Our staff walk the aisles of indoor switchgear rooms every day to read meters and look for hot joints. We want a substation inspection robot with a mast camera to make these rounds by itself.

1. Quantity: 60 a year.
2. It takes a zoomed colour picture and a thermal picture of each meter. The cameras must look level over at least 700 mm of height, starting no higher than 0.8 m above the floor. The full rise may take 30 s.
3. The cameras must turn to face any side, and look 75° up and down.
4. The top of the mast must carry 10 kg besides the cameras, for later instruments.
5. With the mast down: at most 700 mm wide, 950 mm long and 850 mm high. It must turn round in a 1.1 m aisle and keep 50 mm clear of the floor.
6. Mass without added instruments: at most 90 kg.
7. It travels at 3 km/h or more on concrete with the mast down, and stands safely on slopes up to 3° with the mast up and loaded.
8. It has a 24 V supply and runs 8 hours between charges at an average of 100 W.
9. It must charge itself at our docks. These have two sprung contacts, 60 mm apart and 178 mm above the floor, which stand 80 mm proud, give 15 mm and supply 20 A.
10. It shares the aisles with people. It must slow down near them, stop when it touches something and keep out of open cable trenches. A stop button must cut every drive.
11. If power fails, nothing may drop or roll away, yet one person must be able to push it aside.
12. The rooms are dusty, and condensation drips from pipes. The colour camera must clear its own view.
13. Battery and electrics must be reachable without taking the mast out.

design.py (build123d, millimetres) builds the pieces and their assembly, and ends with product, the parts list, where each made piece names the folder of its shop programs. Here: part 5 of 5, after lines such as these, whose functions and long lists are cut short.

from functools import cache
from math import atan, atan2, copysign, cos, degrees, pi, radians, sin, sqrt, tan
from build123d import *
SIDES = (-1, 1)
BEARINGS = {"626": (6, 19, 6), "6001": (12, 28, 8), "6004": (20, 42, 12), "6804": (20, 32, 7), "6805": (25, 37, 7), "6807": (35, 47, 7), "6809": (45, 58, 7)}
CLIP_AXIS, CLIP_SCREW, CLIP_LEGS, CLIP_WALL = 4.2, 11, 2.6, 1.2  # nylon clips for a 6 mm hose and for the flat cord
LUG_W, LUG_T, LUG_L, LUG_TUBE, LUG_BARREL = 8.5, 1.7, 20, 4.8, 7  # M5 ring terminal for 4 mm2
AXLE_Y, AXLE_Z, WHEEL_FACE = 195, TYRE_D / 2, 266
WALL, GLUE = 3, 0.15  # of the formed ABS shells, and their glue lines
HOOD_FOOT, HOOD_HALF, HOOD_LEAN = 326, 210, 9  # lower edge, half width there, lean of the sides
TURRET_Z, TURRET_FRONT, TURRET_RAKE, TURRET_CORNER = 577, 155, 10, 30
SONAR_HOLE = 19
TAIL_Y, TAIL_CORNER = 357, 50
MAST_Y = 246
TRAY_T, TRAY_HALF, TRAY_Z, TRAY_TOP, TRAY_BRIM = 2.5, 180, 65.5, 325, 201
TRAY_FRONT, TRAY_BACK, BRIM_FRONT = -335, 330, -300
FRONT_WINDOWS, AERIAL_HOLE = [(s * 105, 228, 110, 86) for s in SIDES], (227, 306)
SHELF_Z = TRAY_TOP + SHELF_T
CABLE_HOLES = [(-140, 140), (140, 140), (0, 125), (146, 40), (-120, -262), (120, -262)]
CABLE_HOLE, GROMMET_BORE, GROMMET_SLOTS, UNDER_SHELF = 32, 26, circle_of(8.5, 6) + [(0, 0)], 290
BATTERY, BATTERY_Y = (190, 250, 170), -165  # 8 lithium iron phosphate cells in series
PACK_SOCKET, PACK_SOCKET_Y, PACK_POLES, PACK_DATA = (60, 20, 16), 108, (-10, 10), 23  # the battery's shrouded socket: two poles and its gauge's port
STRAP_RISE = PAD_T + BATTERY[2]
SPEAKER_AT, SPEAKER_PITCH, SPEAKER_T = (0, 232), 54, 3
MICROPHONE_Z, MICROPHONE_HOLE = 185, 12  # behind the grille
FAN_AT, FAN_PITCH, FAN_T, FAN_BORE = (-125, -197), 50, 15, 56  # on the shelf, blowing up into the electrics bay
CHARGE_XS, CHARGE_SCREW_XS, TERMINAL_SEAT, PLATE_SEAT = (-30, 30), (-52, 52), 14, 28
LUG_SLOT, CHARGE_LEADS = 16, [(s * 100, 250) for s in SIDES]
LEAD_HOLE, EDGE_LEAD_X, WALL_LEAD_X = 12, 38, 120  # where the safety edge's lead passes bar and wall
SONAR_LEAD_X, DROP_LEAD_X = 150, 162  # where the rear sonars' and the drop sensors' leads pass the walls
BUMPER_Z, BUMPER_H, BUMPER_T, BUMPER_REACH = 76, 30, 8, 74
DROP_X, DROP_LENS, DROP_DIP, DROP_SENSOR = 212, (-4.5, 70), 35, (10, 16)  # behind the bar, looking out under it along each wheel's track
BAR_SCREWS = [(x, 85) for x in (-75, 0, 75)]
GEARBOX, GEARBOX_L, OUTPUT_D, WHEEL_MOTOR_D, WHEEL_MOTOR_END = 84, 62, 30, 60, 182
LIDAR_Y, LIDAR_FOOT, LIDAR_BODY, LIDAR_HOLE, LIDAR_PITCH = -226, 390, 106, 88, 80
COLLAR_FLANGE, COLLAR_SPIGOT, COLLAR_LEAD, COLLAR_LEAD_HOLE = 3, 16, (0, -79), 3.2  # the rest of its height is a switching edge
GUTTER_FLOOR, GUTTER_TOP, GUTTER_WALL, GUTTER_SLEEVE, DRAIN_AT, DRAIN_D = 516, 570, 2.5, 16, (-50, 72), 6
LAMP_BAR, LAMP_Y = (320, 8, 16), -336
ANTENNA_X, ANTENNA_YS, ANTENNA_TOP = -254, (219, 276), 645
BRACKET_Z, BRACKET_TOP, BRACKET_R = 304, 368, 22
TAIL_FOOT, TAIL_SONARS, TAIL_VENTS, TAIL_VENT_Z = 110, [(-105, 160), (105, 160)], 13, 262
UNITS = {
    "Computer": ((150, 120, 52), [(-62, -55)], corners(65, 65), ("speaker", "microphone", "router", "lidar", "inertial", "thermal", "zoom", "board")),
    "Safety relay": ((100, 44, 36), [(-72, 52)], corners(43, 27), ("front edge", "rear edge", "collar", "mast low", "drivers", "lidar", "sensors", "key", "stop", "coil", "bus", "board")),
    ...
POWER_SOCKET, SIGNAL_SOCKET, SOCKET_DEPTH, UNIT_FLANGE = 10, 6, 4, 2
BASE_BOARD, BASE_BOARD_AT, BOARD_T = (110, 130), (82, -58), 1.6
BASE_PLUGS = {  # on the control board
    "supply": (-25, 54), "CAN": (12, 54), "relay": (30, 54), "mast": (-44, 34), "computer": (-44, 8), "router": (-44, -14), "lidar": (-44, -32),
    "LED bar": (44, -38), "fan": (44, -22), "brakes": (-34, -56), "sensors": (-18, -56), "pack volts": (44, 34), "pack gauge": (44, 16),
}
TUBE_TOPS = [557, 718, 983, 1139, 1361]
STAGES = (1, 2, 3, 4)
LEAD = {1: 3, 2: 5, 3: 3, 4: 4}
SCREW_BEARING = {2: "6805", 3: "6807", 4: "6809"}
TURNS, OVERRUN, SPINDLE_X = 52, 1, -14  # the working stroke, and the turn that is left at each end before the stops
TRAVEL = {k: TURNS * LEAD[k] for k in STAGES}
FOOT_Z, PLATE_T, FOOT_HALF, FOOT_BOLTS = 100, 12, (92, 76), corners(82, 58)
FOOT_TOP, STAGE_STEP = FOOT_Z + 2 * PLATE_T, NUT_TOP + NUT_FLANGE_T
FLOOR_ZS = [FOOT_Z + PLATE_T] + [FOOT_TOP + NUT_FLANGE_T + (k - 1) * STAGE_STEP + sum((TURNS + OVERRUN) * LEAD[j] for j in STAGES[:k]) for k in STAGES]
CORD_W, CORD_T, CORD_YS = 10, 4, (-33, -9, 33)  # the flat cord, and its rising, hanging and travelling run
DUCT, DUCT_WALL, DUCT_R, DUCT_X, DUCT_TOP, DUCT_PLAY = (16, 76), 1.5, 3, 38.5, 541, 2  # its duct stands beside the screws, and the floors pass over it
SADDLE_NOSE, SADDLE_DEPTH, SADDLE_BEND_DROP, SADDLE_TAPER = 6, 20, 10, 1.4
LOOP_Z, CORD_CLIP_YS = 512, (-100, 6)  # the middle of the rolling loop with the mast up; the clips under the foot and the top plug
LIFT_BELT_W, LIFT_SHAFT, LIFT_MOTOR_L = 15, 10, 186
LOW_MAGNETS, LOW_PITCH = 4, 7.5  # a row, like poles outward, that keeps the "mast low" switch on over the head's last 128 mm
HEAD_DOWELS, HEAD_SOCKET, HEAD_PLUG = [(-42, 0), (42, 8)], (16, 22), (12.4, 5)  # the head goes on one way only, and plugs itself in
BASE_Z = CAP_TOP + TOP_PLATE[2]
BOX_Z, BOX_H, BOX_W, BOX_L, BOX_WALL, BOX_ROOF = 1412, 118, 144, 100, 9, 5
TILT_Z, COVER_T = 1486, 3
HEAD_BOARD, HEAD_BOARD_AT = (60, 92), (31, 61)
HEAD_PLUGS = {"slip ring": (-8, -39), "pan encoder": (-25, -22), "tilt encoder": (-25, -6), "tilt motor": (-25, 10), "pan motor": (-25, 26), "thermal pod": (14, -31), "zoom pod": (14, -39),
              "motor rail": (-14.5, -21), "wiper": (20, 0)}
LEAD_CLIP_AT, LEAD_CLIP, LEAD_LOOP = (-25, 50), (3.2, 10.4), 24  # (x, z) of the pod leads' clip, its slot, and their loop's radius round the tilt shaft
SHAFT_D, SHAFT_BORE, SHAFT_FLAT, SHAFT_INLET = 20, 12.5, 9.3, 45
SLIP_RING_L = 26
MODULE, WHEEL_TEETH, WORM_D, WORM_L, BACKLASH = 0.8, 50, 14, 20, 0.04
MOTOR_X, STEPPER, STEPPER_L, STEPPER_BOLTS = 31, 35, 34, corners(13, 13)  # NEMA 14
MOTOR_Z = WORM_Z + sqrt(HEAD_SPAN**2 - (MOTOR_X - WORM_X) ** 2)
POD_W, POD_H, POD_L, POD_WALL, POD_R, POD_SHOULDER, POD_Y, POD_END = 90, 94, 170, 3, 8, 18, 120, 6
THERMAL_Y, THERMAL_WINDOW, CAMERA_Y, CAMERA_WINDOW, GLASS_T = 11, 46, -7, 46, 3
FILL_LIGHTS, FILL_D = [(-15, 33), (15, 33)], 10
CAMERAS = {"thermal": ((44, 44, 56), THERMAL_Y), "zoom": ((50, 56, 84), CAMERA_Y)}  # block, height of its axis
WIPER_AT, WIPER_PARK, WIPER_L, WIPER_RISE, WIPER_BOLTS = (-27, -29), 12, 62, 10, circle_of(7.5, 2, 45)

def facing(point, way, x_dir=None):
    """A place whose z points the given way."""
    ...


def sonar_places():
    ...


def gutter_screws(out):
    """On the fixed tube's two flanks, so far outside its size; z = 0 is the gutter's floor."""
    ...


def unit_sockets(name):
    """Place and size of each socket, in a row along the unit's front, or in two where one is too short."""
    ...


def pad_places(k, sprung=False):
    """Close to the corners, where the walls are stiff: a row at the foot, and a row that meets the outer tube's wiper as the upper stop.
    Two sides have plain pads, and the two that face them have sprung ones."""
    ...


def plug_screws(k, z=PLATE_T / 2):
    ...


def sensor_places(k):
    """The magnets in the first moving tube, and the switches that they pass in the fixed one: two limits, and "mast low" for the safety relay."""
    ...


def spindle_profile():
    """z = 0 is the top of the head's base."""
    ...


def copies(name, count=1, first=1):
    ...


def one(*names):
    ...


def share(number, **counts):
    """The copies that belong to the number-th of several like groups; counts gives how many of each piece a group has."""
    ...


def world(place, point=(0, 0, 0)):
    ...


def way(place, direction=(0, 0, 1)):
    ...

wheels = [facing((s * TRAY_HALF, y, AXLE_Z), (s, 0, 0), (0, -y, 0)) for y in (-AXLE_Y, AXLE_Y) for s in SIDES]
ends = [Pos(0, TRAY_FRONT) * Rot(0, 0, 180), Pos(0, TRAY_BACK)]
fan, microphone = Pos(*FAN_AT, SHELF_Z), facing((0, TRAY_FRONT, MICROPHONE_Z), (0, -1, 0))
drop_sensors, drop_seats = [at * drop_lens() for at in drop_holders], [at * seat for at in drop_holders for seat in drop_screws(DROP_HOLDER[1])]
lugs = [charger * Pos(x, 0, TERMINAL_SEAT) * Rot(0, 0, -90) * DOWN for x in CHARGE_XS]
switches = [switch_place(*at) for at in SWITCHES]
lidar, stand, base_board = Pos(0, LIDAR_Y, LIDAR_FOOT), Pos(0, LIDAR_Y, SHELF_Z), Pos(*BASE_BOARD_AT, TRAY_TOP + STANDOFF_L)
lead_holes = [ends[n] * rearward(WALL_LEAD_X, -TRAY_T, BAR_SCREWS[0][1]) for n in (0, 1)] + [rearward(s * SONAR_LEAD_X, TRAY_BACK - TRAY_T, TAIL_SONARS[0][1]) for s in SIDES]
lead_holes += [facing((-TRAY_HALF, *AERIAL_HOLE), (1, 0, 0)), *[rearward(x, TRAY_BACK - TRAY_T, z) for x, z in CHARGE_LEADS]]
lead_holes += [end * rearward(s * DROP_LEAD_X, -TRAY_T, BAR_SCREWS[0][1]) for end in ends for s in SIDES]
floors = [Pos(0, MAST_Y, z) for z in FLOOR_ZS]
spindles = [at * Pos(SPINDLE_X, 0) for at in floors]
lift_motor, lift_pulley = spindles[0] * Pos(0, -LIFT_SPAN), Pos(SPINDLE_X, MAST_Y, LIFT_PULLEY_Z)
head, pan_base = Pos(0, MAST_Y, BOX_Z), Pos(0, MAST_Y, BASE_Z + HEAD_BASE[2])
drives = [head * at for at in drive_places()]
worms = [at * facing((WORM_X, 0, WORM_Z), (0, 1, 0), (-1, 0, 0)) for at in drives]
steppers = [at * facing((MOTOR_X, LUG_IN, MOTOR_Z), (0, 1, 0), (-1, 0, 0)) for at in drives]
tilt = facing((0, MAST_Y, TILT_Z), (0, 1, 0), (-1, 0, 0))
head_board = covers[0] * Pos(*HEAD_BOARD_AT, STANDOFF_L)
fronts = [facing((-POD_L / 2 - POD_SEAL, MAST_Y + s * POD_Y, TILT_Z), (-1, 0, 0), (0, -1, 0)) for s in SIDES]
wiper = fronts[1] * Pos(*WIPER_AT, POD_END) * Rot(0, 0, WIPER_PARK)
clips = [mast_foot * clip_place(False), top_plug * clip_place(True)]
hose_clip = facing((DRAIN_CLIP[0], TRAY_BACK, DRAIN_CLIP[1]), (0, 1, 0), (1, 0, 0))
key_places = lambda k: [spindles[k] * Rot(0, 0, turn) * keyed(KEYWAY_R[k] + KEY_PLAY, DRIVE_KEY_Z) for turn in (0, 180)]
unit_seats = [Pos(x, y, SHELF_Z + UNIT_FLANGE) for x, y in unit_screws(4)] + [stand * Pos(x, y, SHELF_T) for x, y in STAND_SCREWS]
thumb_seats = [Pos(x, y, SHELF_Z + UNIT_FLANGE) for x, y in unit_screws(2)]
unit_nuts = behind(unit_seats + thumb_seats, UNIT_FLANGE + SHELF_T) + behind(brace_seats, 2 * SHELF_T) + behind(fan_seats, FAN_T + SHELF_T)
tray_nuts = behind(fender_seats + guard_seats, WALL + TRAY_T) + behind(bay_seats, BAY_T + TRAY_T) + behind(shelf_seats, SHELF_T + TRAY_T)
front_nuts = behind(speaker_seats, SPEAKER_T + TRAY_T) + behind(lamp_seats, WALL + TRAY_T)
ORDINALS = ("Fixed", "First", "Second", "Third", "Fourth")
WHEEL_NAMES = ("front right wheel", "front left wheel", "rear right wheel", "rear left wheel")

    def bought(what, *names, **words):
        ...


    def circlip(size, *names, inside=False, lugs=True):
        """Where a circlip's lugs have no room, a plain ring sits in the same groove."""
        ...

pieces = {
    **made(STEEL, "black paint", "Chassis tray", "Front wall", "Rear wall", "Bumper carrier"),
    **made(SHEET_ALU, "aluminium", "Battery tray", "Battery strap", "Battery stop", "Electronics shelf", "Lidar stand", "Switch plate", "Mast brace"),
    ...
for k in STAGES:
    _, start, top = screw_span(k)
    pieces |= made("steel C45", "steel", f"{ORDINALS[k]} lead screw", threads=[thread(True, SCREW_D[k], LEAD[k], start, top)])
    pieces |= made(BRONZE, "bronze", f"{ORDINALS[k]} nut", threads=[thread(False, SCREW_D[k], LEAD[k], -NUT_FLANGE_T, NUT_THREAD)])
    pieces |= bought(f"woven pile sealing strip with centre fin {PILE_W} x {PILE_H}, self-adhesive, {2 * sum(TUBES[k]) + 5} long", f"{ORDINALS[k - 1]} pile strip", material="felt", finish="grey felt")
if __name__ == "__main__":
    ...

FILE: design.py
    for k, name in SCREW_BEARING.items():
        bore, outside, width = BEARINGS[name]
        what = f"BEARING {name}" if bore < 30 else f"deep groove ball bearing {name}-2RS, {bore} x {outside} x {width}"
        pieces |= bought(what, f"{ORDINALS[k]} bearing outer", f"{ORDINALS[k]} bearing inner", material="steel", finish="steel")
        pieces |= circlip(bore, f"{ORDINALS[k]} shaft circlip", lugs=False) | circlip(outside, f"{ORDINALS[k]} bore circlip", inside=True, lugs=False)
    for what, names in {
        "BEARING 6004": "Wheel bearing outer, Wheel bearing inner", "BEARING 6001": "Foot bearing outer, Foot bearing inner",
        "BEARING 6804": "Head bearing outer, Head bearing inner", "BEARING 626": "Worm bearing outer, Worm bearing inner",
        "CLINCH M4": "Tray nut, Front wall nut, Rear wall nut, Bar nut, Strap nut, Unit nut", "CLINCH M5": "Bracket nut", "CLINCH M6": "Bumper nut",
        "INSERT M4x8": "Nose insert, Handle insert, Panel insert", "STANDOFF M3x8": "Board standoff", "MAGNET 10x3": "Hatch magnet", "MAGNET 6x2": "Limit magnet",
        "ISO2338 4x12": "Head dowel", "ORING 3x1.5": "Wiper seal",
    }.items():
        pieces |= bought(what, *names.split(", "))
    # Every screw is locked, since the robot shakes as it drives. Those at ABS or in acetal have a nylon patch, because liquid lock crazes the one and doesn't cure in the other.
    PATCHED = ("Lamp shelf screw", "Tail screw", "Bracket screw", "Nose screw", "Fender screw", "Charge block screw")
    for what, names in {
        "ISO7380 M2.5x5": "Wiper arm screw", "ISO7380 M2.5x10": "Wiper motor screw", "ISO7380 M3x5": "Shield screw", "ISO7380 M3x6": "Gutter screw", "ISO7380 M3x8": "Board screw", "ISO7380 M3x10": "Cover screw, Holder screw",
        "ISO7380 M4x8": "Fender screw, Lamp shelf screw, Shelf screw, Unit screw, Strap screw, Battery tray screw, Guard screw, Speaker screw, Tail post screw, Tube screw, Top plug screw",
        "ISO7380 M4x10": "Nose screw, Handle screw, Lidar screw, Tail screw, Clip screw", "ISO7380 M4x12": "Charge block screw, Panel screw", "ISO7380 M4x16": "Pod back screw",
        "ISO7380 M4x20": "Fan screw", "ISO7380 M5x12": "Post screw", "ISO7380 M5x30": "Wheel screw",
        "ISO7380 M6x10": "Bumper bolt", "ISO7380 M8x45": "Foot screw",
        "ISO4762 M5x30": "Neck screw", "ISO4762 M5x50": "Bracket screw", "ISO4762 M6x14": "Head screw", "ISO4762 M6x20": "Housing screw",
        "ISO10642 M3x10": "Hub screw", "ISO10642 M3x14": "Reader screw", "ISO10642 M3x16": "Nut screw, Camera screw", "ISO10642 M3x40": "Imager screw",
        "ISO10642 M4x12": "Spindle screw", "ISO10642 M4x14": "Bar screw", "ISO10642 M4x16": "Pod front screw", "ISO10642 M5x20": "Top plate screw, Hood screw",
        "ISO4026 M3x4": "Pulley set screw, Wiper set screw", "ISO4026 M4x5": "Wheel set screw", "ISO4026 M4x6": "Lift set screw", "ISO4026 M5x10": "Hub set screw",
    }.items():
        for name in names.split(", "):
            pieces |= bought(f"{what} with {'nylon patch' if name in PATCHED else 'thread lock'}", name)
    for name in ("Wheel", "Head", "Cover", "Shield", "Pod back", "Pod front", "Wiper motor", "Wiper arm", "Wiper set", "Top plate", "Reader", "Hub", "Imager", "Camera", "Tail", "Neck"):
        pieces[f"{name} screw"]["finish"] = "stainless steel"

    # ------------------------------------------------------------------ what moves as one
    def stage(k):
        n = ORDINALS[k]
        own = one(f"{n} tube", f"{n} floor", f"{n} nut") + share(k - 1, Nut_screw=4, Guide_pad=8, Sprung_pad=8, Short_shim=8, Long_shim=8, Pad_spring=8) + share(k, Tube_screw=4)
        return own + (one(f"{n} wiper", f"{n} pile strip", f"{ORDINALS[k + 1]} bearing outer", f"{ORDINALS[k + 1]} bore circlip") if k < 4 else [])

    def worm_drive(n):
        return share(n, Worm_carrier=1, Carrier_screw=2, Worm_bearing_outer=2, Stepper_motor=1, Stepper_screw=4, Head_belt=1, Encoder_reader=1, Reader_screw=2)

    drive_keys = lambda k: copies(f"{ORDINALS[k]} drive key", 2)
    worm_wheel = lambda n: share(n, Worm_wheel=1, Wheel_set_screw=1, Encoder_ring=1)
    pod = lambda n: share(n, Pod_shell=1, Pod_hub=1, Hub_key=1, Hub_set_screw=1, Hub_screw=4, Sun_shield=1, Shield_screw=4, Vent_plug=1, Pod_gasket=2, Pod_back=1, Pod_back_screw=4, Pod_front_screw=4)
    bodies = {
        "base": one("Chassis tray"),
        **{name: share(n, Axle=1, Axle_key=1, Axle_circlip=1, Wheel_bearing_inner=2, Bearing_sleeve=1, Wheel_motor_output=1, Rim=1, Tyre=1, Wheel_screw=6) for n, name in enumerate(WHEEL_NAMES)},
        "lift rotor": one("Lift motor shaft", "Lift pulley") + ["Lift set screw-2", "Pulley key-2"],
        "screw 1": one("First lead screw", "Foot circlip", "Spindle pulley", "Lift set screw", "Pulley key") + copies("Foot bearing inner", 2),
        **{f"screw {k}": one(*[f"{ORDINALS[k]} {part}" for part in ("lead screw", "bearing inner", "shaft circlip")]) + drive_keys(k - 1) for k in STAGES[1:]},
        "stage 1": stage(1) + copies("Limit magnet", 1 + LOW_MAGNETS), "stage 2": stage(2), "stage 3": stage(3),
        "stage 4": stage(4) + one("Top plug", "Mast cap", "Top plate", "Head base", "Pan spindle", "Spindle circlip", "Slip ring", "Head socket", "Head plug") + worm_wheel(0) + ["Bearing sleeve-5"]
        + share(0, Top_plug_screw=4, Top_plate_screw=4, Head_dowel=2, Head_screw=4, Spindle_screw=4, Head_bearing_inner=2) + share(1, Cord_clip=1, Clip_screw=1),
        # The slip ring's rotor is carried round by its own leads.
        "head": one("Head housing", "Neck", "Neck circlip", "Slip ring rotor", "Front cover", "Rear cover", "Head board", "Lead clip") + worm_drive(0) + worm_drive(1)
        + share(0, Neck_screw=4, Head_bearing_outer=4, Cover_gasket=2, Cover_screw=16) + share(1, Board_standoff=4, Board_screw=4),
        **{f"{axis} worm": share(n, Worm=1, Worm_bearing_inner=2, Worm_circlip=2, Worm_pulley=1) + [f"Pulley set screw-{2 * n + 1}"] for n, axis in enumerate(("pan", "tilt"))},
        **{f"{axis} rotor": share(n, Stepper_rotor=1, Stepper_pulley=1) + [f"Pulley set screw-{2 * n + 2}"] for n, axis in enumerate(("pan", "tilt"))},
        "pods": one("Tilt shaft", "Cable bush", "Thermal front", "Camera front", "Thermal window", "Camera window", "Thermal sled", "Camera sled", "Thermal imager", "Zoom camera", "Wiper motor", "Wiper seal", "Shield cap")
        + worm_wheel(1) + pod(0) + pod(1) + share(1, Head_bearing_inner=2) + share(0, Fill_light=2, Imager_screw=4, Camera_screw=4, Wiper_motor_screw=2),
        "wiper": one("Wiper shaft", "Wiper hub", "Wiper set screw", "Wiper arm", "Wiper blade") + copies("Wiper arm screw", 2),
    }

    def joined(how, piece, *others):
        return [[piece, other, how] for other in others]

    def paired(how, first, second):
        return [[a, b, how] for a, b in zip(first, second)]

    joins = [
        *joined("weld", "Chassis tray-1", "Front wall-1", "Rear wall-1"),
        *joined("press", "Chassis tray-1", *copies("Tray nut", len(tray_nuts)), *copies("Bracket nut", 2)), *joined("press", "Battery tray-1", *copies("Strap nut", 8)),
        *joined("press", "Front wall-1", *copies("Front wall nut", len(front_nuts)), *share(0, Bumper_nut=4)), *joined("press", "Rear wall-1", "Rear wall nut-1", *share(1, Bumper_nut=4)),
        *[join for n in range(2) for join in joined("press", f"Bumper carrier-{n + 1}", *share(n, Bar_nut=3))], *paired("glue", copies("Bumper carrier", 2), copies("Cable bush", 2, 2)),
        ["Battery tray-1", "Battery pad-1", "glue"],
        *joined("press", "Mast foot-1", *copies("Foot bearing outer", 2)), ["First lead screw-1", "Foot bearing inner-2", "press"],
        *joined("press", "Neck-1", *copies("Head bearing outer", 2)), *joined("press", "Head housing-1", *copies("Head bearing outer", 2, 3)),
        *[[f"Worm carrier-{n // 2 + 1}", f"Worm bearing outer-{n + 1}", "press"] for n in range(4)],
        *[[f"Worm-{n // 2 + 1}", f"Worm bearing inner-{n + 1}", "glue"] for n in range(4)],
        *paired("glue", copies("Bumper bar", 2), copies("Safety edge", 2)),
        *paired("press", copies("Rim", 4), copies("Tyre", 4)),
        *paired("press", copies("Axle housing", 4), copies("Axle seal", 4)),
        *joined("glue", "Nose-1", "Nose block-1", "Lamp shelf-1"), *joined("glue", "Lamp shelf-1", "LED bar-1", "Light strip-1"),
        *joined("glue", "Nose-1", *copies("Ultrasonic sensor", 4)), *joined("glue", "Tail panel-1", *copies("Ultrasonic sensor", 2, 5)),
        *paired("glue", copies("Drop sensor holder", 4), copies("Drop sensor", 4)), ["Front wall-1", "Microphone-1", "glue"],
        *joined("press", "Nose block-1", *copies("Nose insert", 2)), *paired("press", copies("Panel block", 6), copies("Panel insert", 6)),
        *joined("glue", "Antenna bracket-1", *copies("Antenna base", 2)), *paired("glue", copies("Antenna base", 2), copies("Antenna rod", 2)),
        *joined("glue", "Right panel-1", "Antenna block-1", *copies("Panel block", 3)), *joined("glue", "Left panel-1", *copies("Panel block", 3, 4)),
        *[join for n in range(2) for join in joined("glue", f"Fender-{n + 1}", *share(n, Fender_bracket=3))],
        *joined("glue", "Hood-1", "Hatch frame-1", "Collar-1", "Lidar cowl-1", "Switch plate-1"), ["Collar-1", "Collar edge-1", "glue"], ["Hatch frame-1", "Hatch seal-1", "glue"],
        *joined("glue", "Hatch-1", *copies("Hatch magnet", 4)), *paired("magnet", copies("Hatch magnet", 4), copies("Hood screw", 4)),
        *[[f"Hatch handle-{n // 2 + 1}", f"Handle insert-{n + 1}", "press"] for n in range(4)],
        *joined("press", "Electronics shelf-1", *copies("Board standoff", 4), *copies("Unit nut", len(unit_nuts))), *joined("press", "Front cover-1", *copies("Board standoff", 4, 5)),
        *[[f"{n} tube-1", f"{n} wiper-1", "glue"] for n in ORDINALS[:4]], *[[f"{n} wiper-1", f"{n} pile strip-1", "glue"] for n in ORDINALS[:4]],
        ["Mast foot-1", "Cord duct-1", "glue"], ["Cord saddle-1", "Cord duct-1", "rests"], ["Mast gutter-1", "Gutter seal-1", "glue"], ["Head housing-1", "Lead clip-1", "glue"],
        *[[f"{ORDINALS[k]} tube-1", pad, "press"] for k in STAGES for pad in share(k - 1, Guide_pad=8, Sprung_pad=8)],
        *[[f"{ORDINALS[k]} lead screw-1", key, "press"] for k in STAGES[1:] for key in drive_keys(k - 1)], ["Tilt shaft-1", "Cable bush-1", "glue"],
        *joined("glue", "Fixed tube-1", *copies("Limit switch", 3)), *joined("glue", "First tube-1", *copies("Limit magnet", 1 + LOW_MAGNETS)),
        *joined("press", "Top plate-1", *copies("Head dowel", 2)), ["Top plate-1", "Head socket-1", "glue"],
        # Worm wheels and encoder rings are bonded to their shafts with retaining compound, so that no play can grow at the set screws.
        *paired("glue", copies("Worm wheel", 2), copies("Encoder ring", 2)), *joined("glue", "Pan spindle-1", "Slip ring-1", "Head plug-1", "Worm wheel-1", "Encoder ring-1"),
        *joined("glue", "Tilt shaft-1", "Worm wheel-2", "Encoder ring-2"),
        ["Thermal front-1", "Thermal window-1", "glue"], *joined("glue", "Camera front-1", "Camera window-1", *copies("Fill light", 2)),
        *paired("glue", copies("Pod shell", 2), copies("Vent plug", 2)),
        ["Sun shield-2", "Shield cap-1", "glue"], ["Wiper arm-1", "Wiper blade-1", "glue"],
    ]

    # ------------------------------------------------------------------ joints and drives
    def hinge(name, on, moves, place, **words):
        return {"name": name, "type": "hinge", "on": on, "moves": moves, "at": world(place), "axis": way(place), **words}

    def slide(name, on, moves, travel, spare):
        return {"name": name, "type": "slide", "on": on, "moves": moves, "at": world(floors[0]), "axis": [0, 0, 1], "range": [-travel - spare, spare]}

    LIFTS = {k: "lift" if k == 1 else f"lift stage {k}" for k in STAGES}
    carriers = ["base"] + [f"stage {k}" for k in STAGES]
    joints = [
        *[hinge(name, "base", name, facing(at.position, (1, 0, 0))) for name, at in zip(WHEEL_NAMES, wheels)],
        # The lift is one axis of 780 mm: "lift" is the first stage's share, and the other three stages follow it (156 + 260 + 156 + 208).
        # The ranges run from stop to stop, one turn of the screws past each end of that stroke; the limit switches lie between.
        *[slide(LIFTS[k], carriers[k - 1], carriers[k], TRAVEL[k], OVERRUN * LEAD[k]) for k in STAGES],
        hinge("pan", "stage 4", "head", head, range=[-180, 180]),
        hinge("tilt", "head", "pods", tilt, range=[-90, 90]),
        hinge("wiper", "pods", "wiper", wiper, range=[-100, 0]),
        hinge("lift rotor", "base", "lift rotor", lift_motor),
        *[hinge(f"screw {k}", carriers[k - 1], f"screw {k}", spindles[k - 1]) for k in STAGES],
        *[hinge(f"{axis} worm", "head", f"{axis} worm", at) for axis, at in zip(("pan", "tilt"), worms)],
        *[hinge(f"{axis} rotor", "head", f"{axis} rotor", at) for axis, at in zip(("pan", "tilt"), steppers)],
    ]
    couples = [
        {"follows": "screw 1", "drive": "lift", "ratio": -360 / LEAD[1], "between": ["First lead screw-1", "First nut-1"]},
        *[{"follows": f"screw {k}", "drive": f"screw {k - 1}", "ratio": 1, "between": [drive_keys(k - 1)[0], f"{ORDINALS[k - 1]} lead screw-1"]} for k in STAGES[1:]],
        *[{"follows": LIFTS[k], "drive": f"screw {k}", "ratio": -LEAD[k] / 360, "between": [f"{ORDINALS[k]} nut-1", f"{ORDINALS[k]} lead screw-1"]} for k in STAGES[1:]],
        {"follows": "lift rotor", "drive": "screw 1", "between": ["Lift pulley-1", "Spindle pulley-1"], "belt": "Lift belt-1"},
        *[{"follows": f"{axis} worm", "drive": axis, "ratio": s * WHEEL_TEETH, "between": [f"Worm-{n}", f"Worm wheel-{n}"]} for n, axis, s in ((1, "pan", 1), (2, "tilt", -1))],
        *[{"follows": f"{axis} rotor", "drive": f"{axis} worm", "between": [f"Stepper pulley-{n}", f"Worm pulley-{n}"], "belt": f"Head belt-{n}"} for n, axis in ((1, "pan"), (2, "tilt"))],
    ]
    drive_list = [
        *[{"joint": name, "by": share(n, Wheel_motor=1, Wheel_motor_output=1), "rated": 19, "peak": 32, "speed": 500, "brake": True} for n, name in enumerate(WHEEL_NAMES)],
        # At the first stage; the head moves five times as far, so it gets 350 N rated, 600 N peak and 37 mm/s.
        # The motor gives 8.4 N m at the screws; 350 N and the pads' drag ask 4.7 at a friction of 0.15.
        {"joint": "lift", "by": one("Lift motor", "Lift motor shaft"), "rated": 1750, "peak": 3000, "speed": 7.5, "brake": True},
        {"joint": "pan", "by": share(0, Stepper_motor=1, Stepper_rotor=1), "rated": 3, "peak": 5, "speed": 60},
        {"joint": "tilt", "by": share(1, Stepper_motor=1, Stepper_rotor=1), "rated": 3, "peak": 5, "speed": 30},
        {"joint": "wiper", "by": one("Wiper motor", "Wiper shaft"), "rated": 0.15, "peak": 0.4, "speed": 360},
    ]

    # ------------------------------------------------------------------ order of assembly
    X, Y, Z = Vector(1, 0, 0), Vector(0, 1, 0), Vector(0, 0, 1)

    def put(names, side=None, travel=40, **words):
        step = {"put": [names] if isinstance(names, str) else names, **words}
        return step if side is None else {**step, "from": list(side), "travel": travel}

    def group(name, steps, side, travel):
        return [{"group": name, "steps": steps}, put(f"@{name}", side, travel)]

    def each(names, places, travel=30):
        """One step for each side from which these copies come."""
        sides = {}
        for name, at in zip(names, places):
            sides.setdefault(tuple(way(at)), []).append(name)
        return [put(alike, side, travel) for side, alike in sides.items()]

    def bearing(name, n=1):
        return [f"{name} outer-{n}", f"{name} inner-{n}"]

    def axle_steps(n):
        out, k = Vector(way(wheels[n])), n + 1
        inside = [put(f"Axle housing-{k}"), put(bearing("Wheel bearing", 2 * k - 1), out, 60), put(f"Bearing sleeve-{k}", out, 50), put(bearing("Wheel bearing", 2 * k), out),
                  put(f"Housing circlip-{k}", out), put(f"Axle seal-{k}", out), put(f"Axle-{k}", out, 120), put(f"Axle circlip-{k}", -out, 70), put(f"Axle key-{k}", way(wheels[n], (1, 0, 0)))]
        return [*group(f"axle {k}", inside, out, 80), put(share(n, Wheel_motor=1, Wheel_motor_output=1), -out, 66), put(share(n, Housing_screw=4), out)]

    def clip_steps(k):
        return [put(f"{name}-{k + 1}", way(clips[k])) for name in ("Cord clip", "Clip screw")]

    def stage_steps(k):
        n, m = ORDINALS[k], ORDINALS[k % 4 + 1]
        steps = [put(f"{n} floor-1"), put(f"{n} nut-1", -Z), put(share(k - 1, Nut_screw=4), -Z)]
        if k < 4:
            screw = [put(f"{m} lead screw-1"), *each(drive_keys(k), key_places(k)), put(bearing(f"{m} bearing"), -Z), put(f"{m} shaft circlip-1", -Z)]
            steps += [*group(f"screw {k + 1}", screw, Z, 30), put(f"{m} bore circlip-1", Z, 340)]
        return group(f"stage {k}", steps, Z, 70)

    def tube_steps(k):
        """The tubes go on from above, the narrowest first."""
        n = ORDINALS[k]
        steps = [put(f"{n} tube-1", Z, TUBE_TOPS[4] - FLOOR_ZS[k] + 20), *each(share(k, Tube_screw=4), plug_screws(k))]
        if k < 4:
            steps += group(f"tube wiper {k}", [put(f"{n} wiper-1"), put(f"{n} pile strip-1", Z, 10)], Z, TUBE_TOPS[4] - TUBE_TOPS[k] + 30)
        plain, sprung = pad_places(k), pad_places(k, True)
        steps += each(share(k - 1, Short_shim=8, Long_shim=8), plain + sprung) + each(share(k - 1, Pad_spring=8), sprung)
        return steps + each(share(k - 1, Guide_pad=8, Sprung_pad=8), plain + sprung) + [put(copies("Limit magnet", 1 + LOW_MAGNETS), X)] * (k == 1)

    def belt_steps(belt, pulleys, side):
        """A belt can't climb its pulleys' flanges: it is laid round both, and they go on to their shafts together. The motor is then slid out under its screws to tension it."""
        return group(belt.lower(), [put(pulleys), put(belt, in_place="wound")], side, 40)

    def drive_steps(n, side):
        along, k = Vector(way(worms[n])), n + 1
        flat = way(worms[n], (1, 0, 0))
        inside = [put(f"Worm carrier-{k}"), put(f"Worm-{k}", along, 70), put(bearing("Worm bearing", 2 * k - 1), -along), put(bearing("Worm bearing", 2 * k), along), put(f"Worm circlip-{2 * k - 1}", -along), put(f"Worm circlip-{2 * k}", along),
                  put(share(n, Stepper_motor=1, Stepper_rotor=1), -along, 50), put(share(n, Stepper_screw=4), along),
                  *belt_steps(f"Head belt-{k}", share(n, Worm_pulley=1, Stepper_pulley=1), along), put(share(n, Pulley_set_screw=2), flat)]
        return [*group(f"worm drive {k}", inside, side, 70), put(share(n, Carrier_screw=2), -Vector(way(drives[n])))]

    def pod_steps(n, out, kind, camera, screw):
        k = n + 1
        front = [put(f"{kind} front-1"), put(f"{kind} window-1", -X)]
        if n:
            arm = [put("Wiper hub-1"), put("Wiper arm-1", -X), put(copies("Wiper arm screw", 2), -X), put("Wiper blade-1", X)]
            front += [put(copies("Fill light", 2), X), put("Wiper seal-1", X), put(one("Wiper motor", "Wiper shaft"), X), put(copies("Wiper motor screw", 2), -X),
                      *group("wiper", arm, -X, 20), put("Wiper set screw-1", way(wiper, (1, 0, 0)))]
        return [put(f"Hub key-{k}", -X), *group(f"pod {k}", [put(f"Pod shell-{k}"), put(f"Pod hub-{k}", path=[list(out * 8), list(X * 120)]), put(share(n, Hub_screw=4), -out)], out, 30),
                put(f"Hub set screw-{k}", X, 90), put(f"{kind} sled-1", X, 120), put(f"{camera}-1", X, 180), put(copies(screw, 4), -Z, 50),
                put(f"Pod gasket-{2 * k - 1}", -X), *group(f"{kind.lower()} front", front, -X, 60), put(share(n, Pod_front_screw=4), -X),
                put(f"Pod gasket-{2 * k}", X), put(f"Pod back-{k}", X), put(share(n, Pod_back_screw=4), X),
                put(f"Vent plug-{k}", out), put(f"Sun shield-{k}", Z), put(share(n, Shield_screw=4), Z)] + [put("Shield cap-1", Z)] * n

    def wheel_and_ring(n):
        return {"group": f"worm wheel {n + 1}", "steps": [put(f"Worm wheel-{n + 1}"), put(f"Encoder ring-{n + 1}", -Vector(way(drives[n])))]}

    def bumper_steps(n, out):
        inside = [put(f"Bumper carrier-{n + 1}"), put(share(n, Bar_nut=3), -out), put(f"Bumper bar-{n + 1}", out), put(share(n, Bar_screw=3), out),
                  put(f"Cable bush-{n + 2}", -out), put(f"Safety edge-{n + 1}", out)]
        for k in (2 * n, 2 * n + 1):
            back = way(drop_seats[2 * k])
            inside += [*group(f"drop sensor {k + 1}", [put(f"Drop sensor holder-{k + 1}"), put(f"Drop sensor-{k + 1}", way(drop_sensors[k]))], back, 30), put(share(k, Holder_screw=2), back)]
        return [*group(f"bumper {n + 1}", inside, out, 90), put(share(n, Bumper_bolt=4), out, 90)]

    def block_steps(n, side):
        pairs = zip(share(n, Panel_block=3), share(n, Panel_insert=3))
        return [step for holder, insert in pairs for step in group(holder.lower(), [put(holder), put(insert, Z)], side, 40)]

    mast_steps = [
        # A sleeve from below backs the upper bearing's inner ring while the screw is pressed in; the lower bearing then slides on to its journal.
        put("Mast foot-1"), put(bearing("Foot bearing", 2), Z), put("First lead screw-1", Z, 70), put(bearing("Foot bearing", 1), -Z), put("Foot circlip-1", -Z),
        *[step for k in STAGES for step in stage_steps(k)], put("Cord duct-1", -Z, DUCT_TOP - FOOT_Z + 10), put("Cord saddle-1", path=[list(Z * (SADDLE_DEPTH + 2)), list(X * 60)]), *clip_steps(0),
        *[step for k in (4, 3, 2, 1, 0) for step in tube_steps(k)], put(copies("Limit switch", 3), X),
        put(one("Lift motor", "Lift motor shaft"), Z, 50), put(copies("Lift motor screw", 4), -Z), put(copies("Pulley key", 2), -X, 10),
        *belt_steps("Lift belt-1", one("Spindle pulley", "Lift pulley"), -Z), put(copies("Lift set screw", 2), X),
    ]
    shelf_steps = [
        put("Electronics shelf-1"), put(copies("Board standoff", 4), -Z), put(copies("Unit nut", len(unit_nuts)), -Z), put(copies("Grommet", len(CABLE_HOLES)), Z),
        put("Control board-1", Z), put(copies("Board screw", 4), Z), put([c for name, (_, places, *_) in UNITS.items() for c in copies(name, len(places))], Z),
        *group("lidar", [put("Lidar stand-1"), put(one("Lidar body", "Lidar window"), Z), put(copies("Lidar screw", 4), -Z)], Z, 40), put(copies("Unit screw", len(unit_seats)), Z),
        put(copies("Thumb screw", len(thumb_seats)), Z), put("Fan-1", Z), put(copies("Fan screw", 4), Z), put(copies("Hood post", 4), Z), put(copies("Post screw", 4), -Z),
    ]
    battery_steps = [
        put("Battery tray-1"), put(copies("Strap nut", 8), -Z), put("Battery pad-1", Z), put("Battery-1", Z), put(copies("Battery strap", 2), Z, 190), put(copies("Battery stop", 2), Z, 190),
        put(copies("Strap screw", 8), Z, 190),
    ]
    neck_steps = [put("Neck-1"), put(bearing("Head bearing", 2), -Z, 50), put("Bearing sleeve-5", -Z), put(bearing("Head bearing", 1), -Z), put("Neck circlip-1", -Z), put("Pan spindle-1", -Z, 80), put("Spindle circlip-1", Z)]
    head_steps = [
        put("Head housing-1"), *drive_steps(0, X), wheel_and_ring(0), put("@worm wheel 1", -X, 80), put("Encoder reader-1", -X), put(copies("Reader screw", 2), -Z),
        *group("neck", neck_steps, -Z, 50), put(copies("Neck screw", 4), -Z), put("Wheel set screw-1", -X),
        put(one("Slip ring", "Slip ring rotor"), path=[list(Z * (SLIP_RING_L + 4)), list(-X * 70)]), *drive_steps(1, -X),
        wheel_and_ring(1), put("@worm wheel 2", X, 80), put(bearing("Head bearing", 3), -Y), put(bearing("Head bearing", 4), Y), put("Tilt shaft-1", Y, 180), put("Wheel set screw-2", X),
        put("Cable bush-1", path=[list(-Z * 8), list(-X * 70)]), put("Lead clip-1", path=[list(-Y * 3), list(-X * 50)]),
        put("Encoder reader-2", X), put(copies("Reader screw", 2, 3), -Y),
        put("Cover gasket-1", -X), put("Cover gasket-2", X),
        *group("front cover", [put("Front cover-1"), put(copies("Board standoff", 4, 5), -X), put("Head board-1", X), put(copies("Board screw", 4, 5), X)], -X, 40), put("Rear cover-1", X),
        put(share(0, Cover_screw=8), -X), put(share(1, Cover_screw=8), X),
        *pod_steps(0, -Y, "Thermal", "Thermal imager", "Imager screw"), *pod_steps(1, Y, "Camera", "Zoom camera", "Camera screw"),
        put("Head base-1", -Z), put(copies("Spindle screw", 4), -Z), put("Head plug-1", -Z),
    ]
    order = [
        put("Chassis tray-1"), *each(copies("Tray nut", len(tray_nuts)), tray_nuts), put(copies("Bracket nut", 2), X),
        *group("front wall", [put("Front wall-1"), *each(copies("Front wall nut", len(front_nuts)), front_nuts), put(share(0, Bumper_nut=4), Y)], -Y, 60),
        *group("rear wall", [put("Rear wall-1"), put(share(1, Bumper_nut=4) + one("Rear wall nut"), -Y), put("Hose clip-1", Y), put("Clip screw-3", Y)], Y, 40),
        *each(copies("Wall grommet", len(lead_holes)), lead_holes), *[step for n in range(4) for step in axle_steps(n)],
        put("Speaker-1", Y), put(copies("Speaker screw", 4), Y), put("Microphone-1", -Y), put(copies("Tail post", 4), Y), put(copies("Tail post screw", 4), -Y),
        *group("charging contacts", [put("Charge block-1"), put(copies("Terminal sleeve", 2), Y), put(copies("Charge plate", 2), Y), put(copies("Charge lug", 2), -Y), put(copies("Terminal screw", 2), -Y)], Y, 40),
        put(copies("Charge block screw", 2), -Y),
        *group("nose", [put("Nose-1"), *group("nose block", [put("Nose block-1"), put(copies("Nose insert", 2), Y)], Y, 40), *each(copies("Ultrasonic sensor", 4), sonar_places()),
                        put("Lamp shelf-1", Z), put(one("LED bar", "Light strip"), Z)], -Y, 120),
        put(copies("Nose screw", 2), Y), put(copies("Lamp shelf screw", 3), Z), *bumper_steps(0, -Y), *bumper_steps(1, Y),
        put(copies("Foot spacer", 4), Z, 270), *group("mast", mast_steps, Z, 260), put(copies("Foot screw", 4), -Z, 50), put("Belt guard-1", -Z), put(copies("Guard screw", 4), -Z),
        *group("electronics", shelf_steps, Z, TUBE_TOPS[4] - TRAY_TOP + 20), put(copies("Shelf screw", 6), Z),
        put("Mast brace-1", Z, 20), put(copies("Brace screw", 2), Z),
        *group("gutter", [put("Mast gutter-1"), put("Gutter seal-1", Z, 70)], Z, TUBE_TOPS[4] - GUTTER_FLOOR + 40), *each(copies("Gutter screw", 2), gutter_screws(0)),
        *group("right side", [put("Right panel-1"), *block_steps(0, X), put("Antenna block-1", X)], -X, 80),
        *group("left side", [put("Left panel-1"), *block_steps(1, -X)], X, 80), put(copies("Panel screw", 6), Z),
        *group("antennas", [put("Antenna bracket-1"), put(copies("Antenna base", 2), Z), put(copies("Antenna rod", 2), Z)], -X, 40), put(copies("Bracket screw", 2), -X, 110),
        *[step for n, out in enumerate((-X, X)) for step in (*group(f"fender {n + 1}", [put(f"Fender-{n + 1}"), put(share(n, Fender_bracket=3), -out)], out, 100), put(share(n, Fender_screw=3), out, 100))],
        *[step for n, at in enumerate(wheels) for step in (*group(WHEEL_NAMES[n], [put(f"Rim-{n + 1}"), put(f"Tyre-{n + 1}", -Vector(way(at)), 70)], way(at), 80), put(share(n, Wheel_screw=6), way(at)))],
        # Tail and hood go on last and come off first, eight screws with the robot on its wheels; that bares the lidar, the fan and the screws of the side panels and the shelf.
        *group("hood", [put("Hood-1"), put("Hatch frame-1", -Z, 120), put("Hatch seal-1", Z), put("Switch plate-1", -Vector(way(switches[0]))),
                        *each(one("Emergency stop button", "Power switch", "Recovery switch"), switches, 60), put(copies("Switch nut", 3), -Vector(way(switches[0])), 45),
                        put("Collar-1", Z), put("Collar edge-1", Z), put("Lidar cowl-1", Z)], Z, TUBE_TOPS[4] - HOOD_FOOT + 20), put(copies("Hood screw", 4), Z),
        *group("tail", [put("Tail panel-1"), put(copies("Ultrasonic sensor", 2, 5), Y)], Y, 70), put(copies("Tail screw", 4), Y),
        *group("top plug", [put("Top plug-1"), *clip_steps(1)], Z, 40), *each(copies("Top plug screw", 4), plug_screws(4)), put("Mast cap-1", Z, 60),
        *group("top plate", [put("Top plate-1"), put(copies("Head dowel", 2), Z), put("Head socket-1", -Z)], Z, 40), put(copies("Top plate screw", 4), Z),
        *group("head", head_steps, Z, 40), put(copies("Head screw", 4), Z, 20),
        *group("battery", battery_steps, -Z, 200), put(copies("Battery tray screw", 8), -Z),  # with the robot on its stand, where a hoist sets it by its four shackle holes
        *group("hatch", [put("Hatch-1"), put(copies("Hatch magnet", 4), -Z), *[step for n in range(2) for step in group(f"handle {n + 1}", [put(f"Hatch handle-{n + 1}"), put(share(n, Handle_insert=2), -Z)], Z, 40)],
                         put(copies("Handle screw", 4), -Z)], Z, 40),
    ]

    # ------------------------------------------------------------------ electrics
    # Rails. Battery: 25.6 V 40 Ah, 100 A peak, with its own 80 A fuse and a touch-proof plug; its plus goes through the isolator under the hatch to the fuse block.
    #   It is charged at 20 A through the two rear plates, the diode that keeps them dead off the dock, and the 25 A fuse.
    #   Its gauge counts the charge through its shunt, and gives the control board state of charge, current and temperature on RS-485; the board also measures the pack's volts, behind a 1 A fuse.
    #   Drive rail, 22 to 29.2 V: 50 A fuse (all five motors at their peak draw 82 A, which it bears for seconds), 10 mm2 to the contactor and 6 mm2 on to each driver.
    #   Logic rail, 24 V 5 A, regulated: 10 A fuse, converter (turned on by the power switch), control board with a 5 A fuse. Four branches have 2 A each: computer 1 A;
    #   router 0.2 A, lidar 0.4 A, LED bar 0.2 A, fan 0.1 A, sensor controller 0.2 A and the brake reserve's charger 0.1 A;
    #   head electronics and cameras 0.6 A; safety relay with coil 0.4 A and, through its contact, the head's motors 0.9 A.
    #   5 V 1 A (encoders) and 3.3 V are made on each board.
    # Wheel motors, 10 A rated and 17 A peak: a channel of their side's wheel driver; one hybrid cable each for phases, brake and encoder.
    # Lift motor, 8 A rated and 14 A peak, with brake and encoder: lift driver, one hybrid cable; the two limit switches go to its inputs.
    # Stop button: the safety relay drops the contactor and opens the head's motor rail. All eight drives lose their supply, and the spring brakes close.
    #   It also takes the torque off at the three drivers' safe inputs, in case the contactor has welded; the contactor's mirror contact comes back with the coil's lead.
    # The relay's other outputs run with the CAN from driver to driver, to their safe inputs:
    #   a bumper edge stops the wheels and then bars only its own direction, so that the robot can back off; the collar's edge stops the lift and lets it only rise;
    #   while the mast is not low the wheels are held to 0.3 m/s and 0.5 m/s2, a fifth of what lifts the front wheels, and in reverse to 0.3 m/s;
    #   they may pass creep only while the lidar's field and the sonars' field, 160 over the floor, are both clear for 0.6 m their way (in reverse, the rear sonars').
    #   With 0.1 s of response they stop from 1.09 m/s in 196 mm, and with the mast up from 0.3 m/s in 120;
    #   creep, also for docking and for the bumpers' ends in a turn on the spot, is 0.05 m/s: 3 mm to trip an edge, 1.5 of response and 2.5 of braking use 7 of its 14 mm;
    #   a drop sensor that loses the floor, 280 mm beyond each tyre's contact and in its track, stops the wheels like an edge;
    #   with the mast low (its last 128 mm) the lift sinks only while the head reports its pods parked, level and fore and aft. They then come down clear of the turret's
    #   shoulders and over the collar's edge, so that a hand under them lies on it. Above that they keep 140 mm from the turret in any pose, and tilting presses with 55 N at most.
    # Raised with its payload on the head's roof the robot tips at 13 degrees, so the inertial sensor lets the mast rise, and the robot drive with it up, only on floors under 5.
    # Recovery key: to one side it resets the relay. Held to the other it drops the contactor and turns on the brake release unit, whose own reserve opens the four wheel brakes
    #   (1.2 A, for 15 minutes) through leads of their own, for pushing by hand. It needs neither pack, fuse block, converter, board, relay nor drivers, and works with the stop button pressed.
    # Sensor controller: a channel each for the six sonars and the four drop sensors, and safe outputs to the relay.
    # Control board: CAN to the computer and the three drivers, RS-485 to the pack, the sensor controller and the head, switched outputs for LED bar, fan and the park signal.
    # Mast: one flat travelling cord (24 V, motor rail, two grounds, RS-485, two Ethernet links) to the socket under the head, and on to the slip ring. Head board: a stepper driver and an
    #   encoder input each for pan and tilt, a bridge and an angle input for the wiper, and their leads through the tilt shaft. The fill lights hang on the zoom camera's output.
    # Computer: Ethernet to router, lidar and each camera, USB to the inertial sensor, sound to the speaker and from the microphone. Router: a coaxial lead to each antenna.
    # Each cable but the battery's and the dock's is a bundle that holds its own return to the fuse block's negative bus; the leads' keyed plugs aren't drawn
    def cable(d, *points, body="base", finish="black rubber"):
        """Straight runs through the points, each corner bent round; a point may be (body, point)."""
        owners, spots = zip(*[(p[0], Vector(*p[1])) if isinstance(p[0], str) else (body, Vector(*p)) for p in points])
        runs = [b - a for a, b in zip(spots, spots[1:])]
        stop = lambda k, spot, run: [owners[k], [round(v, 1) for v in spot], [round(v, 3) for v in run.normalized()]]
        through = [stop(0, spots[0], runs[0])]
        for k, (a, b) in enumerate(zip(runs, runs[1:]), 1):
            room = min(a.length * (0.95 if k == 1 else 0.49), b.length * (0.95 if k == len(runs) - 1 else 0.49))
            cut = min(room, 4.5 * d * tan(radians(a.get_angle(b) / 2)))
            through += [stop(k, spots[k] - a.normalized() * cut, a), stop(k, spots[k] + b.normalized() * cut, b)] if cut > 0.5 else [stop(k, spots[k], a)]
        return {"d": d, "finish": finish, "through": [*through, stop(-1, spots[-1], runs[-1])]}

    def socket(name, which, n=0):
        (x, y), ((u, v, h), _) = UNITS[name][1][n], unit_sockets(name)[which]
        return x + u, y + v, SHELF_Z + h - SOCKET_DEPTH

    def at_height(point, z):
        return *point[:2], z

    def over(a, b, z):
        """Up from a, across at z, down to b."""
        return a, at_height(a, z), at_height(b, z), b

    def down(a, hole, slot, z, under=UNDER_SHELF, *corners):
        """Up from a, across at z, and down through a grommet."""
        return via(a, (*[c + offset for c, offset in zip(CABLE_HOLES[hole], GROMMET_SLOTS[slot])], under), z, *corners)

    def via(a, b, z, *corners):
        """Up from a, across at z by way of these corners, down to b."""
        return a, *[at_height(p, z) for p in (a, *corners, b)], b

    def mast_cord():
        """Up the duct and over its saddle; from there it hangs in a loop that rolls down the duct at half the head's speed, and runs plumb to the top plug."""
        (rising, hanging, travelling), (low_clip, top_clip) = CORD_YS, CORD_CLIP_YS
        at = lambda y, z, x=DUCT_X: (x, MAST_Y + y, z)
        under, top, bend = FOOT_Z - CORD_T / 2, TUBE_TOPS[4] - PLATE_T - CORD_T / 2, DUCT_TOP - SADDLE_BEND_DROP
        half_turn = lambda body, y0, y1, z, s: [[body, at(y0, z), [0, 0, s]], [body, at((y0 + y1) / 2, z + s * (y1 - y0) / 2), [0, 1, 0]], [body, at(y1, z), [0, 0, -s]]]
        lead = cable(CORD_T, *down(board_plug("mast"), 1, 6, 396, 270), at(low_clip - 50, 200), at(low_clip - 50, under), at(low_clip + 16, under), at(low_clip + 40, under - 14), at(rising, under - 14), at(rising, FOOT_TOP))
        tail = cable(CORD_T, at(travelling, top - 30), at(travelling, top), at(top_clip - 36, top), at(top_clip - 36, top - 2, -36), at(0, top - 2, -36), at(0, top - 2, -HEAD_SOCKET[0] / 2), body="stage 4")
        lead["through"] += [*half_turn("base", rising, hanging, bend, 1), *half_turn("stage 2", hanging, travelling, LOOP_Z, -1), *tail["through"]]
        return lead

    def pod_lead(d, name, lane, feed, x, y, *inside):
        """From its plug in a long bight, which lets the front cover come 60 off, to the clip; then in a loose turn round the tilt shaft and into its bush.
        The turn is 160 long, where tilting fully up asks 120 and fully down 100."""
        (front, clip), axis = LEAD_CLIP_AT, TILT_Z - BOX_Z
        back = BOX_L / 2 - 5
        bight = [in_head(*spot) for spot in (*feed, (back, *feed[-1][1:]), (back, lane, clip - 16), (front, lane, clip - 16))]
        turn = [in_head(front, lane, axis + LEAD_LOOP), in_head(LEAD_LOOP, lane, axis + LEAD_LOOP), in_pod(LEAD_LOOP, lane - 10, -LEAD_LOOP), in_pod(x, y, -LEAD_LOOP)]
        return cable(d, head_plug(name), *bight, *turn, *inside, body="head")

    def drop_lead(n, hole, slot):
        end, x, z = ends[n // 2], SIDES[n % 2] * DROP_LEAD_X, BAR_SCREWS[0][1]
        start, inside = socket("Sensor controller", f"drop {n + 1}"), world(end, (x, -20, z))
        run = down(start, hole, slot, 361 + 3 * (n % 2), 270, (90, start[1])) if n < 2 else down(start, hole, slot, 392 + 3 * n, 270)
        across = [(110, 170, 270), (-120, 170, 270)] * (n > 1 and inside[0] < 0)
        return cable(2.5, *run, *across, *into(inside, 270), world(end, (x, 30, z)), *[world(drop_sensors[n], (0, 0, -DROP_SENSOR[1] - out)) for out in (8, 0)])

    def brake_lead(n):
        s, y, z = SIDES[n % 2], SIDES[n // 2] * (AXLE_Y - WHEEL_MOTOR_END + 34), 256 + 4 * n
        brake = (s * (TRAY_HALF - TRAY_T - GEARBOX_L / 2), y, AXLE_Z + 28)
        return cable(3, *down(socket("Brake release unit", f"brake {n + 1}"), 4, 1 + n, 374 + 4 * n, z), (-118, y - 25, z), *into(brake, z), finish=YELLOW)

    board_plug = lambda name: world(base_board, (*BASE_PLUGS[name], BOARD_T))
    head_plug = lambda name, out=0: world(head_board, (*HEAD_PLUGS[name], BOARD_T + out))
    in_head = lambda x, y, z: (x, MAST_Y + y, BOX_Z + z)
    in_pod = lambda x, y, z: ("pods", (x, MAST_Y + y, TILT_Z + z))
    poles = [(x, BATTERY_Y + PACK_SOCKET_Y, TRAY_Z + STRAP_RISE + PACK_SOCKET[2] - SOCKET_DEPTH) for x in PACK_POLES]
    edge_lead = lambda end: [world(end, (x, y, BAR_SCREWS[0][1])) for x, y in ((WALL_LEAD_X, -25), (WALL_LEAD_X, 30), (EDGE_LEAD_X, 30), (EDGE_LEAD_X, BUMPER_REACH + BUMPER_T))]
    switch_lead = lambda n: [world(switches[n], (0, 0, -z)) for z in (42, 110)]
    into = lambda end, z: (at_height(end, z), end)
    to_lidar = lambda start, x, z: (start, at_height(start, z), (x, LIDAR_Y + 80, z), (x, LIDAR_Y + LIDAR_BODY / 2, z))
    hall_lead = lambda n, z: ((108 + 2 * n, 150, z), *[world(floors[0] * sensor_places(0)[n], (0, 0, out)) for out in (34 + 2 * n, 20)])
    relay, fuse, contactor = (lambda which, name=name: socket(name, which) for name in ("Safety relay", "Main fuse", "Contactor"))
    front_sonars = [world(at, (0, 0, -13)) for at in sonar_places()]
    collar_lead, drain = (COLLAR_LEAD[0], MAST_Y + COLLAR_LEAD[1], TURRET_Z + COLLAR_FLANGE), (DRAIN_AT[0], MAST_Y + DRAIN_AT[1], GUTTER_FLOOR - 2 * WALL)
    RED, GREY, BLUE, YELLOW, RUBBER = "red plastic", "grey plastic", "blue plastic", "yellow plastic", "black rubber"
    cables = [
        # The battery's leads lie in a loop, long enough to let it down through the floor.
        *[cable(7, *down(start, 3, 3 - 3 * n, 392 + 12 * n, z), (90 + 15 * n, y, z), (end[0], y, z), *into(end, z), finish=(RUBBER, RED)[n])
          for n, (start, end, y, z) in enumerate(zip((fuse("minus"), socket("Battery isolator", "battery")), poles, (-205, -190), (283, 292)))],
        cable(3, *down(board_plug("pack gauge"), 3, 5, 368, 274), (120, -215, 274), (PACK_DATA, -215, 274), *into((PACK_DATA, *poles[0][1:]), 274), finish=GREY),
        cable(3, *over(fuse("sense"), board_plug("pack volts"), 372), finish=RED),
        cable(7, *over(socket("Battery isolator", "load"), fuse("plus"), 384), finish=RED),
        *[cable(5, *down(start, 3, 2 - n, 380 + 8 * n, 270), (x, 80 + 30 * n, z), (x, TAIL_Y - 8, z), (CHARGE_XS[n], TAIL_Y - 11, z), *[world(lugs[n], (out, 0, LUG_TUBE / 2)) for out in (36, LUG_L - LUG_W / 2)], finish=(RUBBER, RED)[n])
          for n, ((x, z), start) in enumerate(zip(CHARGE_LEADS, (fuse("dock"), socket("Charge diode", "dock"))))],
        cable(5, *over(socket("Charge diode", "load"), fuse("diode"), 380), finish=RED),
        cable(8, *over(fuse("contactor"), contactor("feed"), 414), finish=RED),
        *[cable(7, *over(contactor(side), socket("Wheel driver", "rail", n), 412), finish=RED) for n, side in enumerate(("right", "left"))],
        cable(7, *over(contactor("lift"), socket("Lift driver", "rail"), 400), finish=RED),
        cable(3, *over(relay("coil"), contactor("coil"), 388), finish=GREY),
        *[cable(7, *down(socket("Wheel driver", ("front", "rear")[rear], n), n, 4 + rear, 388, 250 - 20 * rear), (s * 146, 85 if rear else -85, 250 - 20 * rear), (s * 146, 85 if rear else -85, AXLE_Z + WHEEL_MOTOR_D / 2))
          for n, s in enumerate(SIDES) for rear in (0, 1)],
        cable(6, *down(socket("Lift driver", "motor"), 2, 3, 380, FLOOR_ZS[0] + LIFT_MOTOR_L)),
        *[cable(3, *down(start, 2, slot, 366 + 4 * n + 10 * (n == 2), z), *hall_lead(n, z), finish=GREY)
          for n, (start, slot, z) in enumerate(zip((socket("Lift driver", "low"), socket("Lift driver", "high"), relay("mast low")), (4, 5, 0), (304, 312, 308)))],
        cable(5, *over(fuse("converter"), socket("Converter", "feed"), 398), finish=RED),
        cable(5, *over(socket("Converter", "load"), board_plug("supply"), 390), finish=RED),
        cable(3, *switch_lead(1), (-120, 120, 404), *into(socket("Converter", "enable"), 380), finish=GREY),
        cable(4, *switch_lead(0), (125, 150, 420), *into(relay("stop"), 408), finish=YELLOW),
        cable(3, *switch_lead(2), (-100, 140, 420), *into(relay("key"), 404), finish=YELLOW),
        cable(3, *[world(switches[2], (5, 0, -z)) for z in (42, 110)], (-130, 140, 398), (-135, -150, 398), *into(socket("Brake release unit", "key"), 392), finish=YELLOW),
        cable(3, *via(board_plug("brakes"), socket("Brake release unit", "board"), 370, (20, -132), (-110, -132))),
        *[brake_lead(n) for n in range(4)],
        cable(3, *via(socket("Sensor controller", "relay"), relay("sensors"), 394, (20, -10)), finish=YELLOW),
        cable(3, *over(board_plug("sensors"), socket("Sensor controller", "board"), 366), finish=GREY),
        cable(2.5, collar_lead, at_height(collar_lead, 424), *into(relay("collar"), 408), finish=YELLOW),
        cable(3, *down(relay("front edge"), 0, 0, 384, 275), (-WALL_LEAD_X, TRAY_FRONT + 25, 275), *edge_lead(ends[0]), finish=YELLOW),
        cable(3, *down(relay("rear edge"), 1, 3, 393, 280), (WALL_LEAD_X, TRAY_BACK - 25, 200), *edge_lead(ends[1]), finish=YELLOW),
        cable(3, *to_lidar(relay("lidar"), -36, 416), finish=YELLOW),
        cable(4, *over(board_plug("relay"), relay("board"), 374), finish=GREY),
        cable(3, *over(board_plug("CAN"), relay("bus"), 379), finish=GREY),
        cable(4, *over(relay("drivers"), socket("Lift driver", "bus in"), 376), finish=GREY),
        cable(4, *over(socket("Lift driver", "bus out"), socket("Wheel driver", "bus in"), 376), finish=GREY),
        cable(4, *via(socket("Wheel driver", "bus out"), socket("Wheel driver", "bus in", 1), 398, (-90, 160), (90, 160)), finish=GREY),
        cable(5, *over(board_plug("computer"), socket("Computer", "board"), 398)),
        cable(4, *over(board_plug("router"), socket("Router", "board"), 382)),
        cable(5, *via(socket("Computer", "router"), socket("Router", "computer"), 399, (75, -145)), finish=BLUE),
        cable(4, *to_lidar(board_plug("lidar"), 36, 412)),
        cable(5, *to_lidar(socket("Computer", "lidar"), -20, 406), finish=BLUE),
        cable(3, *over(socket("Computer", "inertial"), socket("Inertial sensor", "computer"), 392), finish=GREY),
        cable(3, *down(socket("Computer", "speaker"), 4, 0, 392, 275), (0, -311, 275), (0, -311, SPEAKER_AT[1] + 21), finish=GREY),

        cable(3, *down(socket("Computer", "microphone"), 4, 5, 396, 280), (-45, -300, 280), (-45, -300, MICROPHONE_Z), *[world(microphone, (0, 0, z)) for z in (-35, -16)], finish=GREY),
        cable(3, *down(board_plug("LED bar"), 5, 5, 360, 305), (124, LAMP_Y + 40, 305), (124, LAMP_Y + LAMP_BAR[1] / 2, 305), finish=GREY),
        cable(3, *via(board_plug("fan"), world(fan, (0, 52, FAN_T / 2)), 386), world(fan, (0, 30, FAN_T / 2)), finish=GREY),
        *[cable(3, *down(socket("Sensor controller", f"sonar {n + 1}"), 5, 3 - n, 367 + 3 * n, 262, (92, -165)), (copysign(124, x), -295, 262), (copysign(124, x), -345, 235), (x * 0.96, -345, 205), (x, y, z + SONAR_HOLE / 2), finish=GREY)
          for n, (x, y, z) in enumerate(front_sonars)],
        *[cable(3, *down(socket("Sensor controller", f"sonar {n + 5}"), 1, 1 + n, 368 + 4 * n, 280), *([(110, 165, 280), (-110, 165, 280)] if s < 0 else []), (s * SONAR_LEAD_X, 280, z), (s * SONAR_LEAD_X, 345, z), (x + s * SONAR_HOLE / 2, 345, z), finish=GREY)
          for n, (s, (x, z)) in enumerate(zip(SIDES, TAIL_SONARS))],
        *[drop_lead(n, *grommet) for n, grommet in enumerate(((5, 4), (5, 6), (1, 0), (3, 4)))],
        *[cable(3, *down(socket("Router", f"antenna {n + 1}"), 0, 2 - n, 420, 298), (-140, AERIAL_HOLE[0] + 2 * s, 298), *turns, (ANTENNA_X, y, BRACKET_TOP - 15))
          for n, (s, y, turns) in enumerate(zip(SIDES, ANTENNA_YS, ([(ANTENNA_X, 225, 322)], [(-242, 229, 320), (-242, 266, 321), (ANTENNA_X, ANTENNA_YS[1], 332)])))],
        # The cord's two Ethernet links branch off just above its plug
        *[cable(4, *over(socket("Computer", name), board_plug("mast"), 404 + 5 * n), finish=BLUE) for n, name in enumerate(("thermal", "zoom"))],
        mast_cord(),
        cable(6, (0, MAST_Y, BASE_Z + 15), world(pan_base, (0, 0, spindle_profile()[-1][1] - SLIP_RING_L)), body="stage 4"),
        # Each lead to the head board has a bight, so that the front cover is plugged in 60 off the housing.
        *[cable(d, in_head(0, 0, 42), in_head(0, 0, z), in_head(0, y, z - 10), in_head(-24, y, z - 16), head_plug(name, 20), head_plug(name), body="head") for name, d, y, z in (("slip ring", 3, -36, 55), ("motor rail", 2, -40, 58))],
        *[cable(d, head_plug(name), head_plug(name, 16), *[in_head(*spot) for spot in spots], body="head", finish=GREY) for name, d, spots in (
            ("pan encoder", 2, [(-36, -52, 42), (-36, -52, 27), (-29, -8, 27), (-29, -8, 18)]),
            ("tilt encoder", 2, [(-10, -24, 50), (10, -46, 14), (36, -46, 14), (26, -34, 74), (26, -53, 74)]),
            ("tilt motor", 2.5, [(-27, 42, 72), (-18, 42, 94), (-18, 14, 84), (-18, -1, 84)]),
            ("pan motor", 2.5, [(-10, 8, 106), (6, 46, 106), (42, 46, 106), (31, 0, 98), (31, 0, BOX_WALL + MOTOR_Z + STEPPER / 2)]))],
        *[pod_lead(3, name, lane, [(-30, SHAFT_INLET, plug_z), (0, SHAFT_INLET, z)], x, SHAFT_INLET - 0.7, in_pod(x, SHAFT_INLET - 0.7, 0), in_pod(x, s * (POD_Y - CAMERAS[name[:-4]][0][0] / 2), 0))
          for name, s, x, lane, z in (("thermal pod", -1, -1.6, 54.4, 16), ("zoom pod", 1, 1.6, 57.6, 12)) for plug_z in [HEAD_BOARD_AT[1] + HEAD_PLUGS[name][1]]],
        pod_lead(2, "wiper", 60.4, [(-16, 51, 61), (-16, 49, 21)], 0, SHAFT_INLET + 2, in_pod(0, SHAFT_INLET + 2, -2), in_pod(-2, 92, -2),
                 in_pod(-60, 92, -2), in_pod(-60, 92, 20), *[in_pod(-60, POD_Y - WIPER_AT[0], z) for z in (20, WIPER_AT[1] + 10)]),
        *[cable(2, world(fronts[1], (x, y, -8)), world(fronts[1], (x, y, -70)), world(fronts[1], (x, CAMERA_Y + 28, -70)), body="pods", finish=GREY) for x, y in FILL_LIGHTS],
        # The gutter's drain hose, which ends behind the chassis
        cable(DRAIN_D, drain, at_height(drain, 465), *[at_height(world(hose_clip, (0, 0, CLIP_AXIS)), z) for z in (425, 140)], finish="clear"),
    ]

    product = {
        "name": "Substation inspection robot with mast camera",
        "yearly": 60,
        "pieces": pieces,
        "bodies": bodies,
        "joins": joins,
        "joints": joints,
        "couples": couples,
        "bends": [[pad, f"{ORDINALS[k - 1]} tube-1"] for k in STAGES for pad in share(k - 1, Sprung_pad=8)],
        "drives": drive_list,
        "rolls": {"along": [0, -1, 0], "wheels": [[name, f"Tyre-{n}"] for n, name in enumerate(WHEEL_NAMES, 1)]},
        "tools": [{"on": "Head housing-1", "at": [0, MAST_Y, BOX_Z + BOX_H], "payload_kg": 10}],
        "cables": cables,
        "order": order,
        "show": [
            {"move": {"roll": 400}, "seconds": 1.6},
            {"move": {"pan": 90, "tilt": 25}, "seconds": 1},
            {"move": {"pan": -60, "tilt": -30, "wiper": -100}, "seconds": 1.2},
            {"move": {"pan": 0, "tilt": 0, "wiper": 0}, "seconds": 0.8},
            {"move": {"lift": -TRAVEL[1]}, "seconds": 1.6},
            {"move": {"lift": 0}, "seconds": 1.4},
        ],
        "spec": {
            "grams": 75000,
            "volts": 24, "watts": 100, "run_hours": 8,
            "work": [{"drive": "lift", "by": "motor", "out": LIFTS[4], "travel": TRAVEL[4] + 2 * OVERRUN * LEAD[4], "newtons": 100, "rated": 1750}],
        },
    }
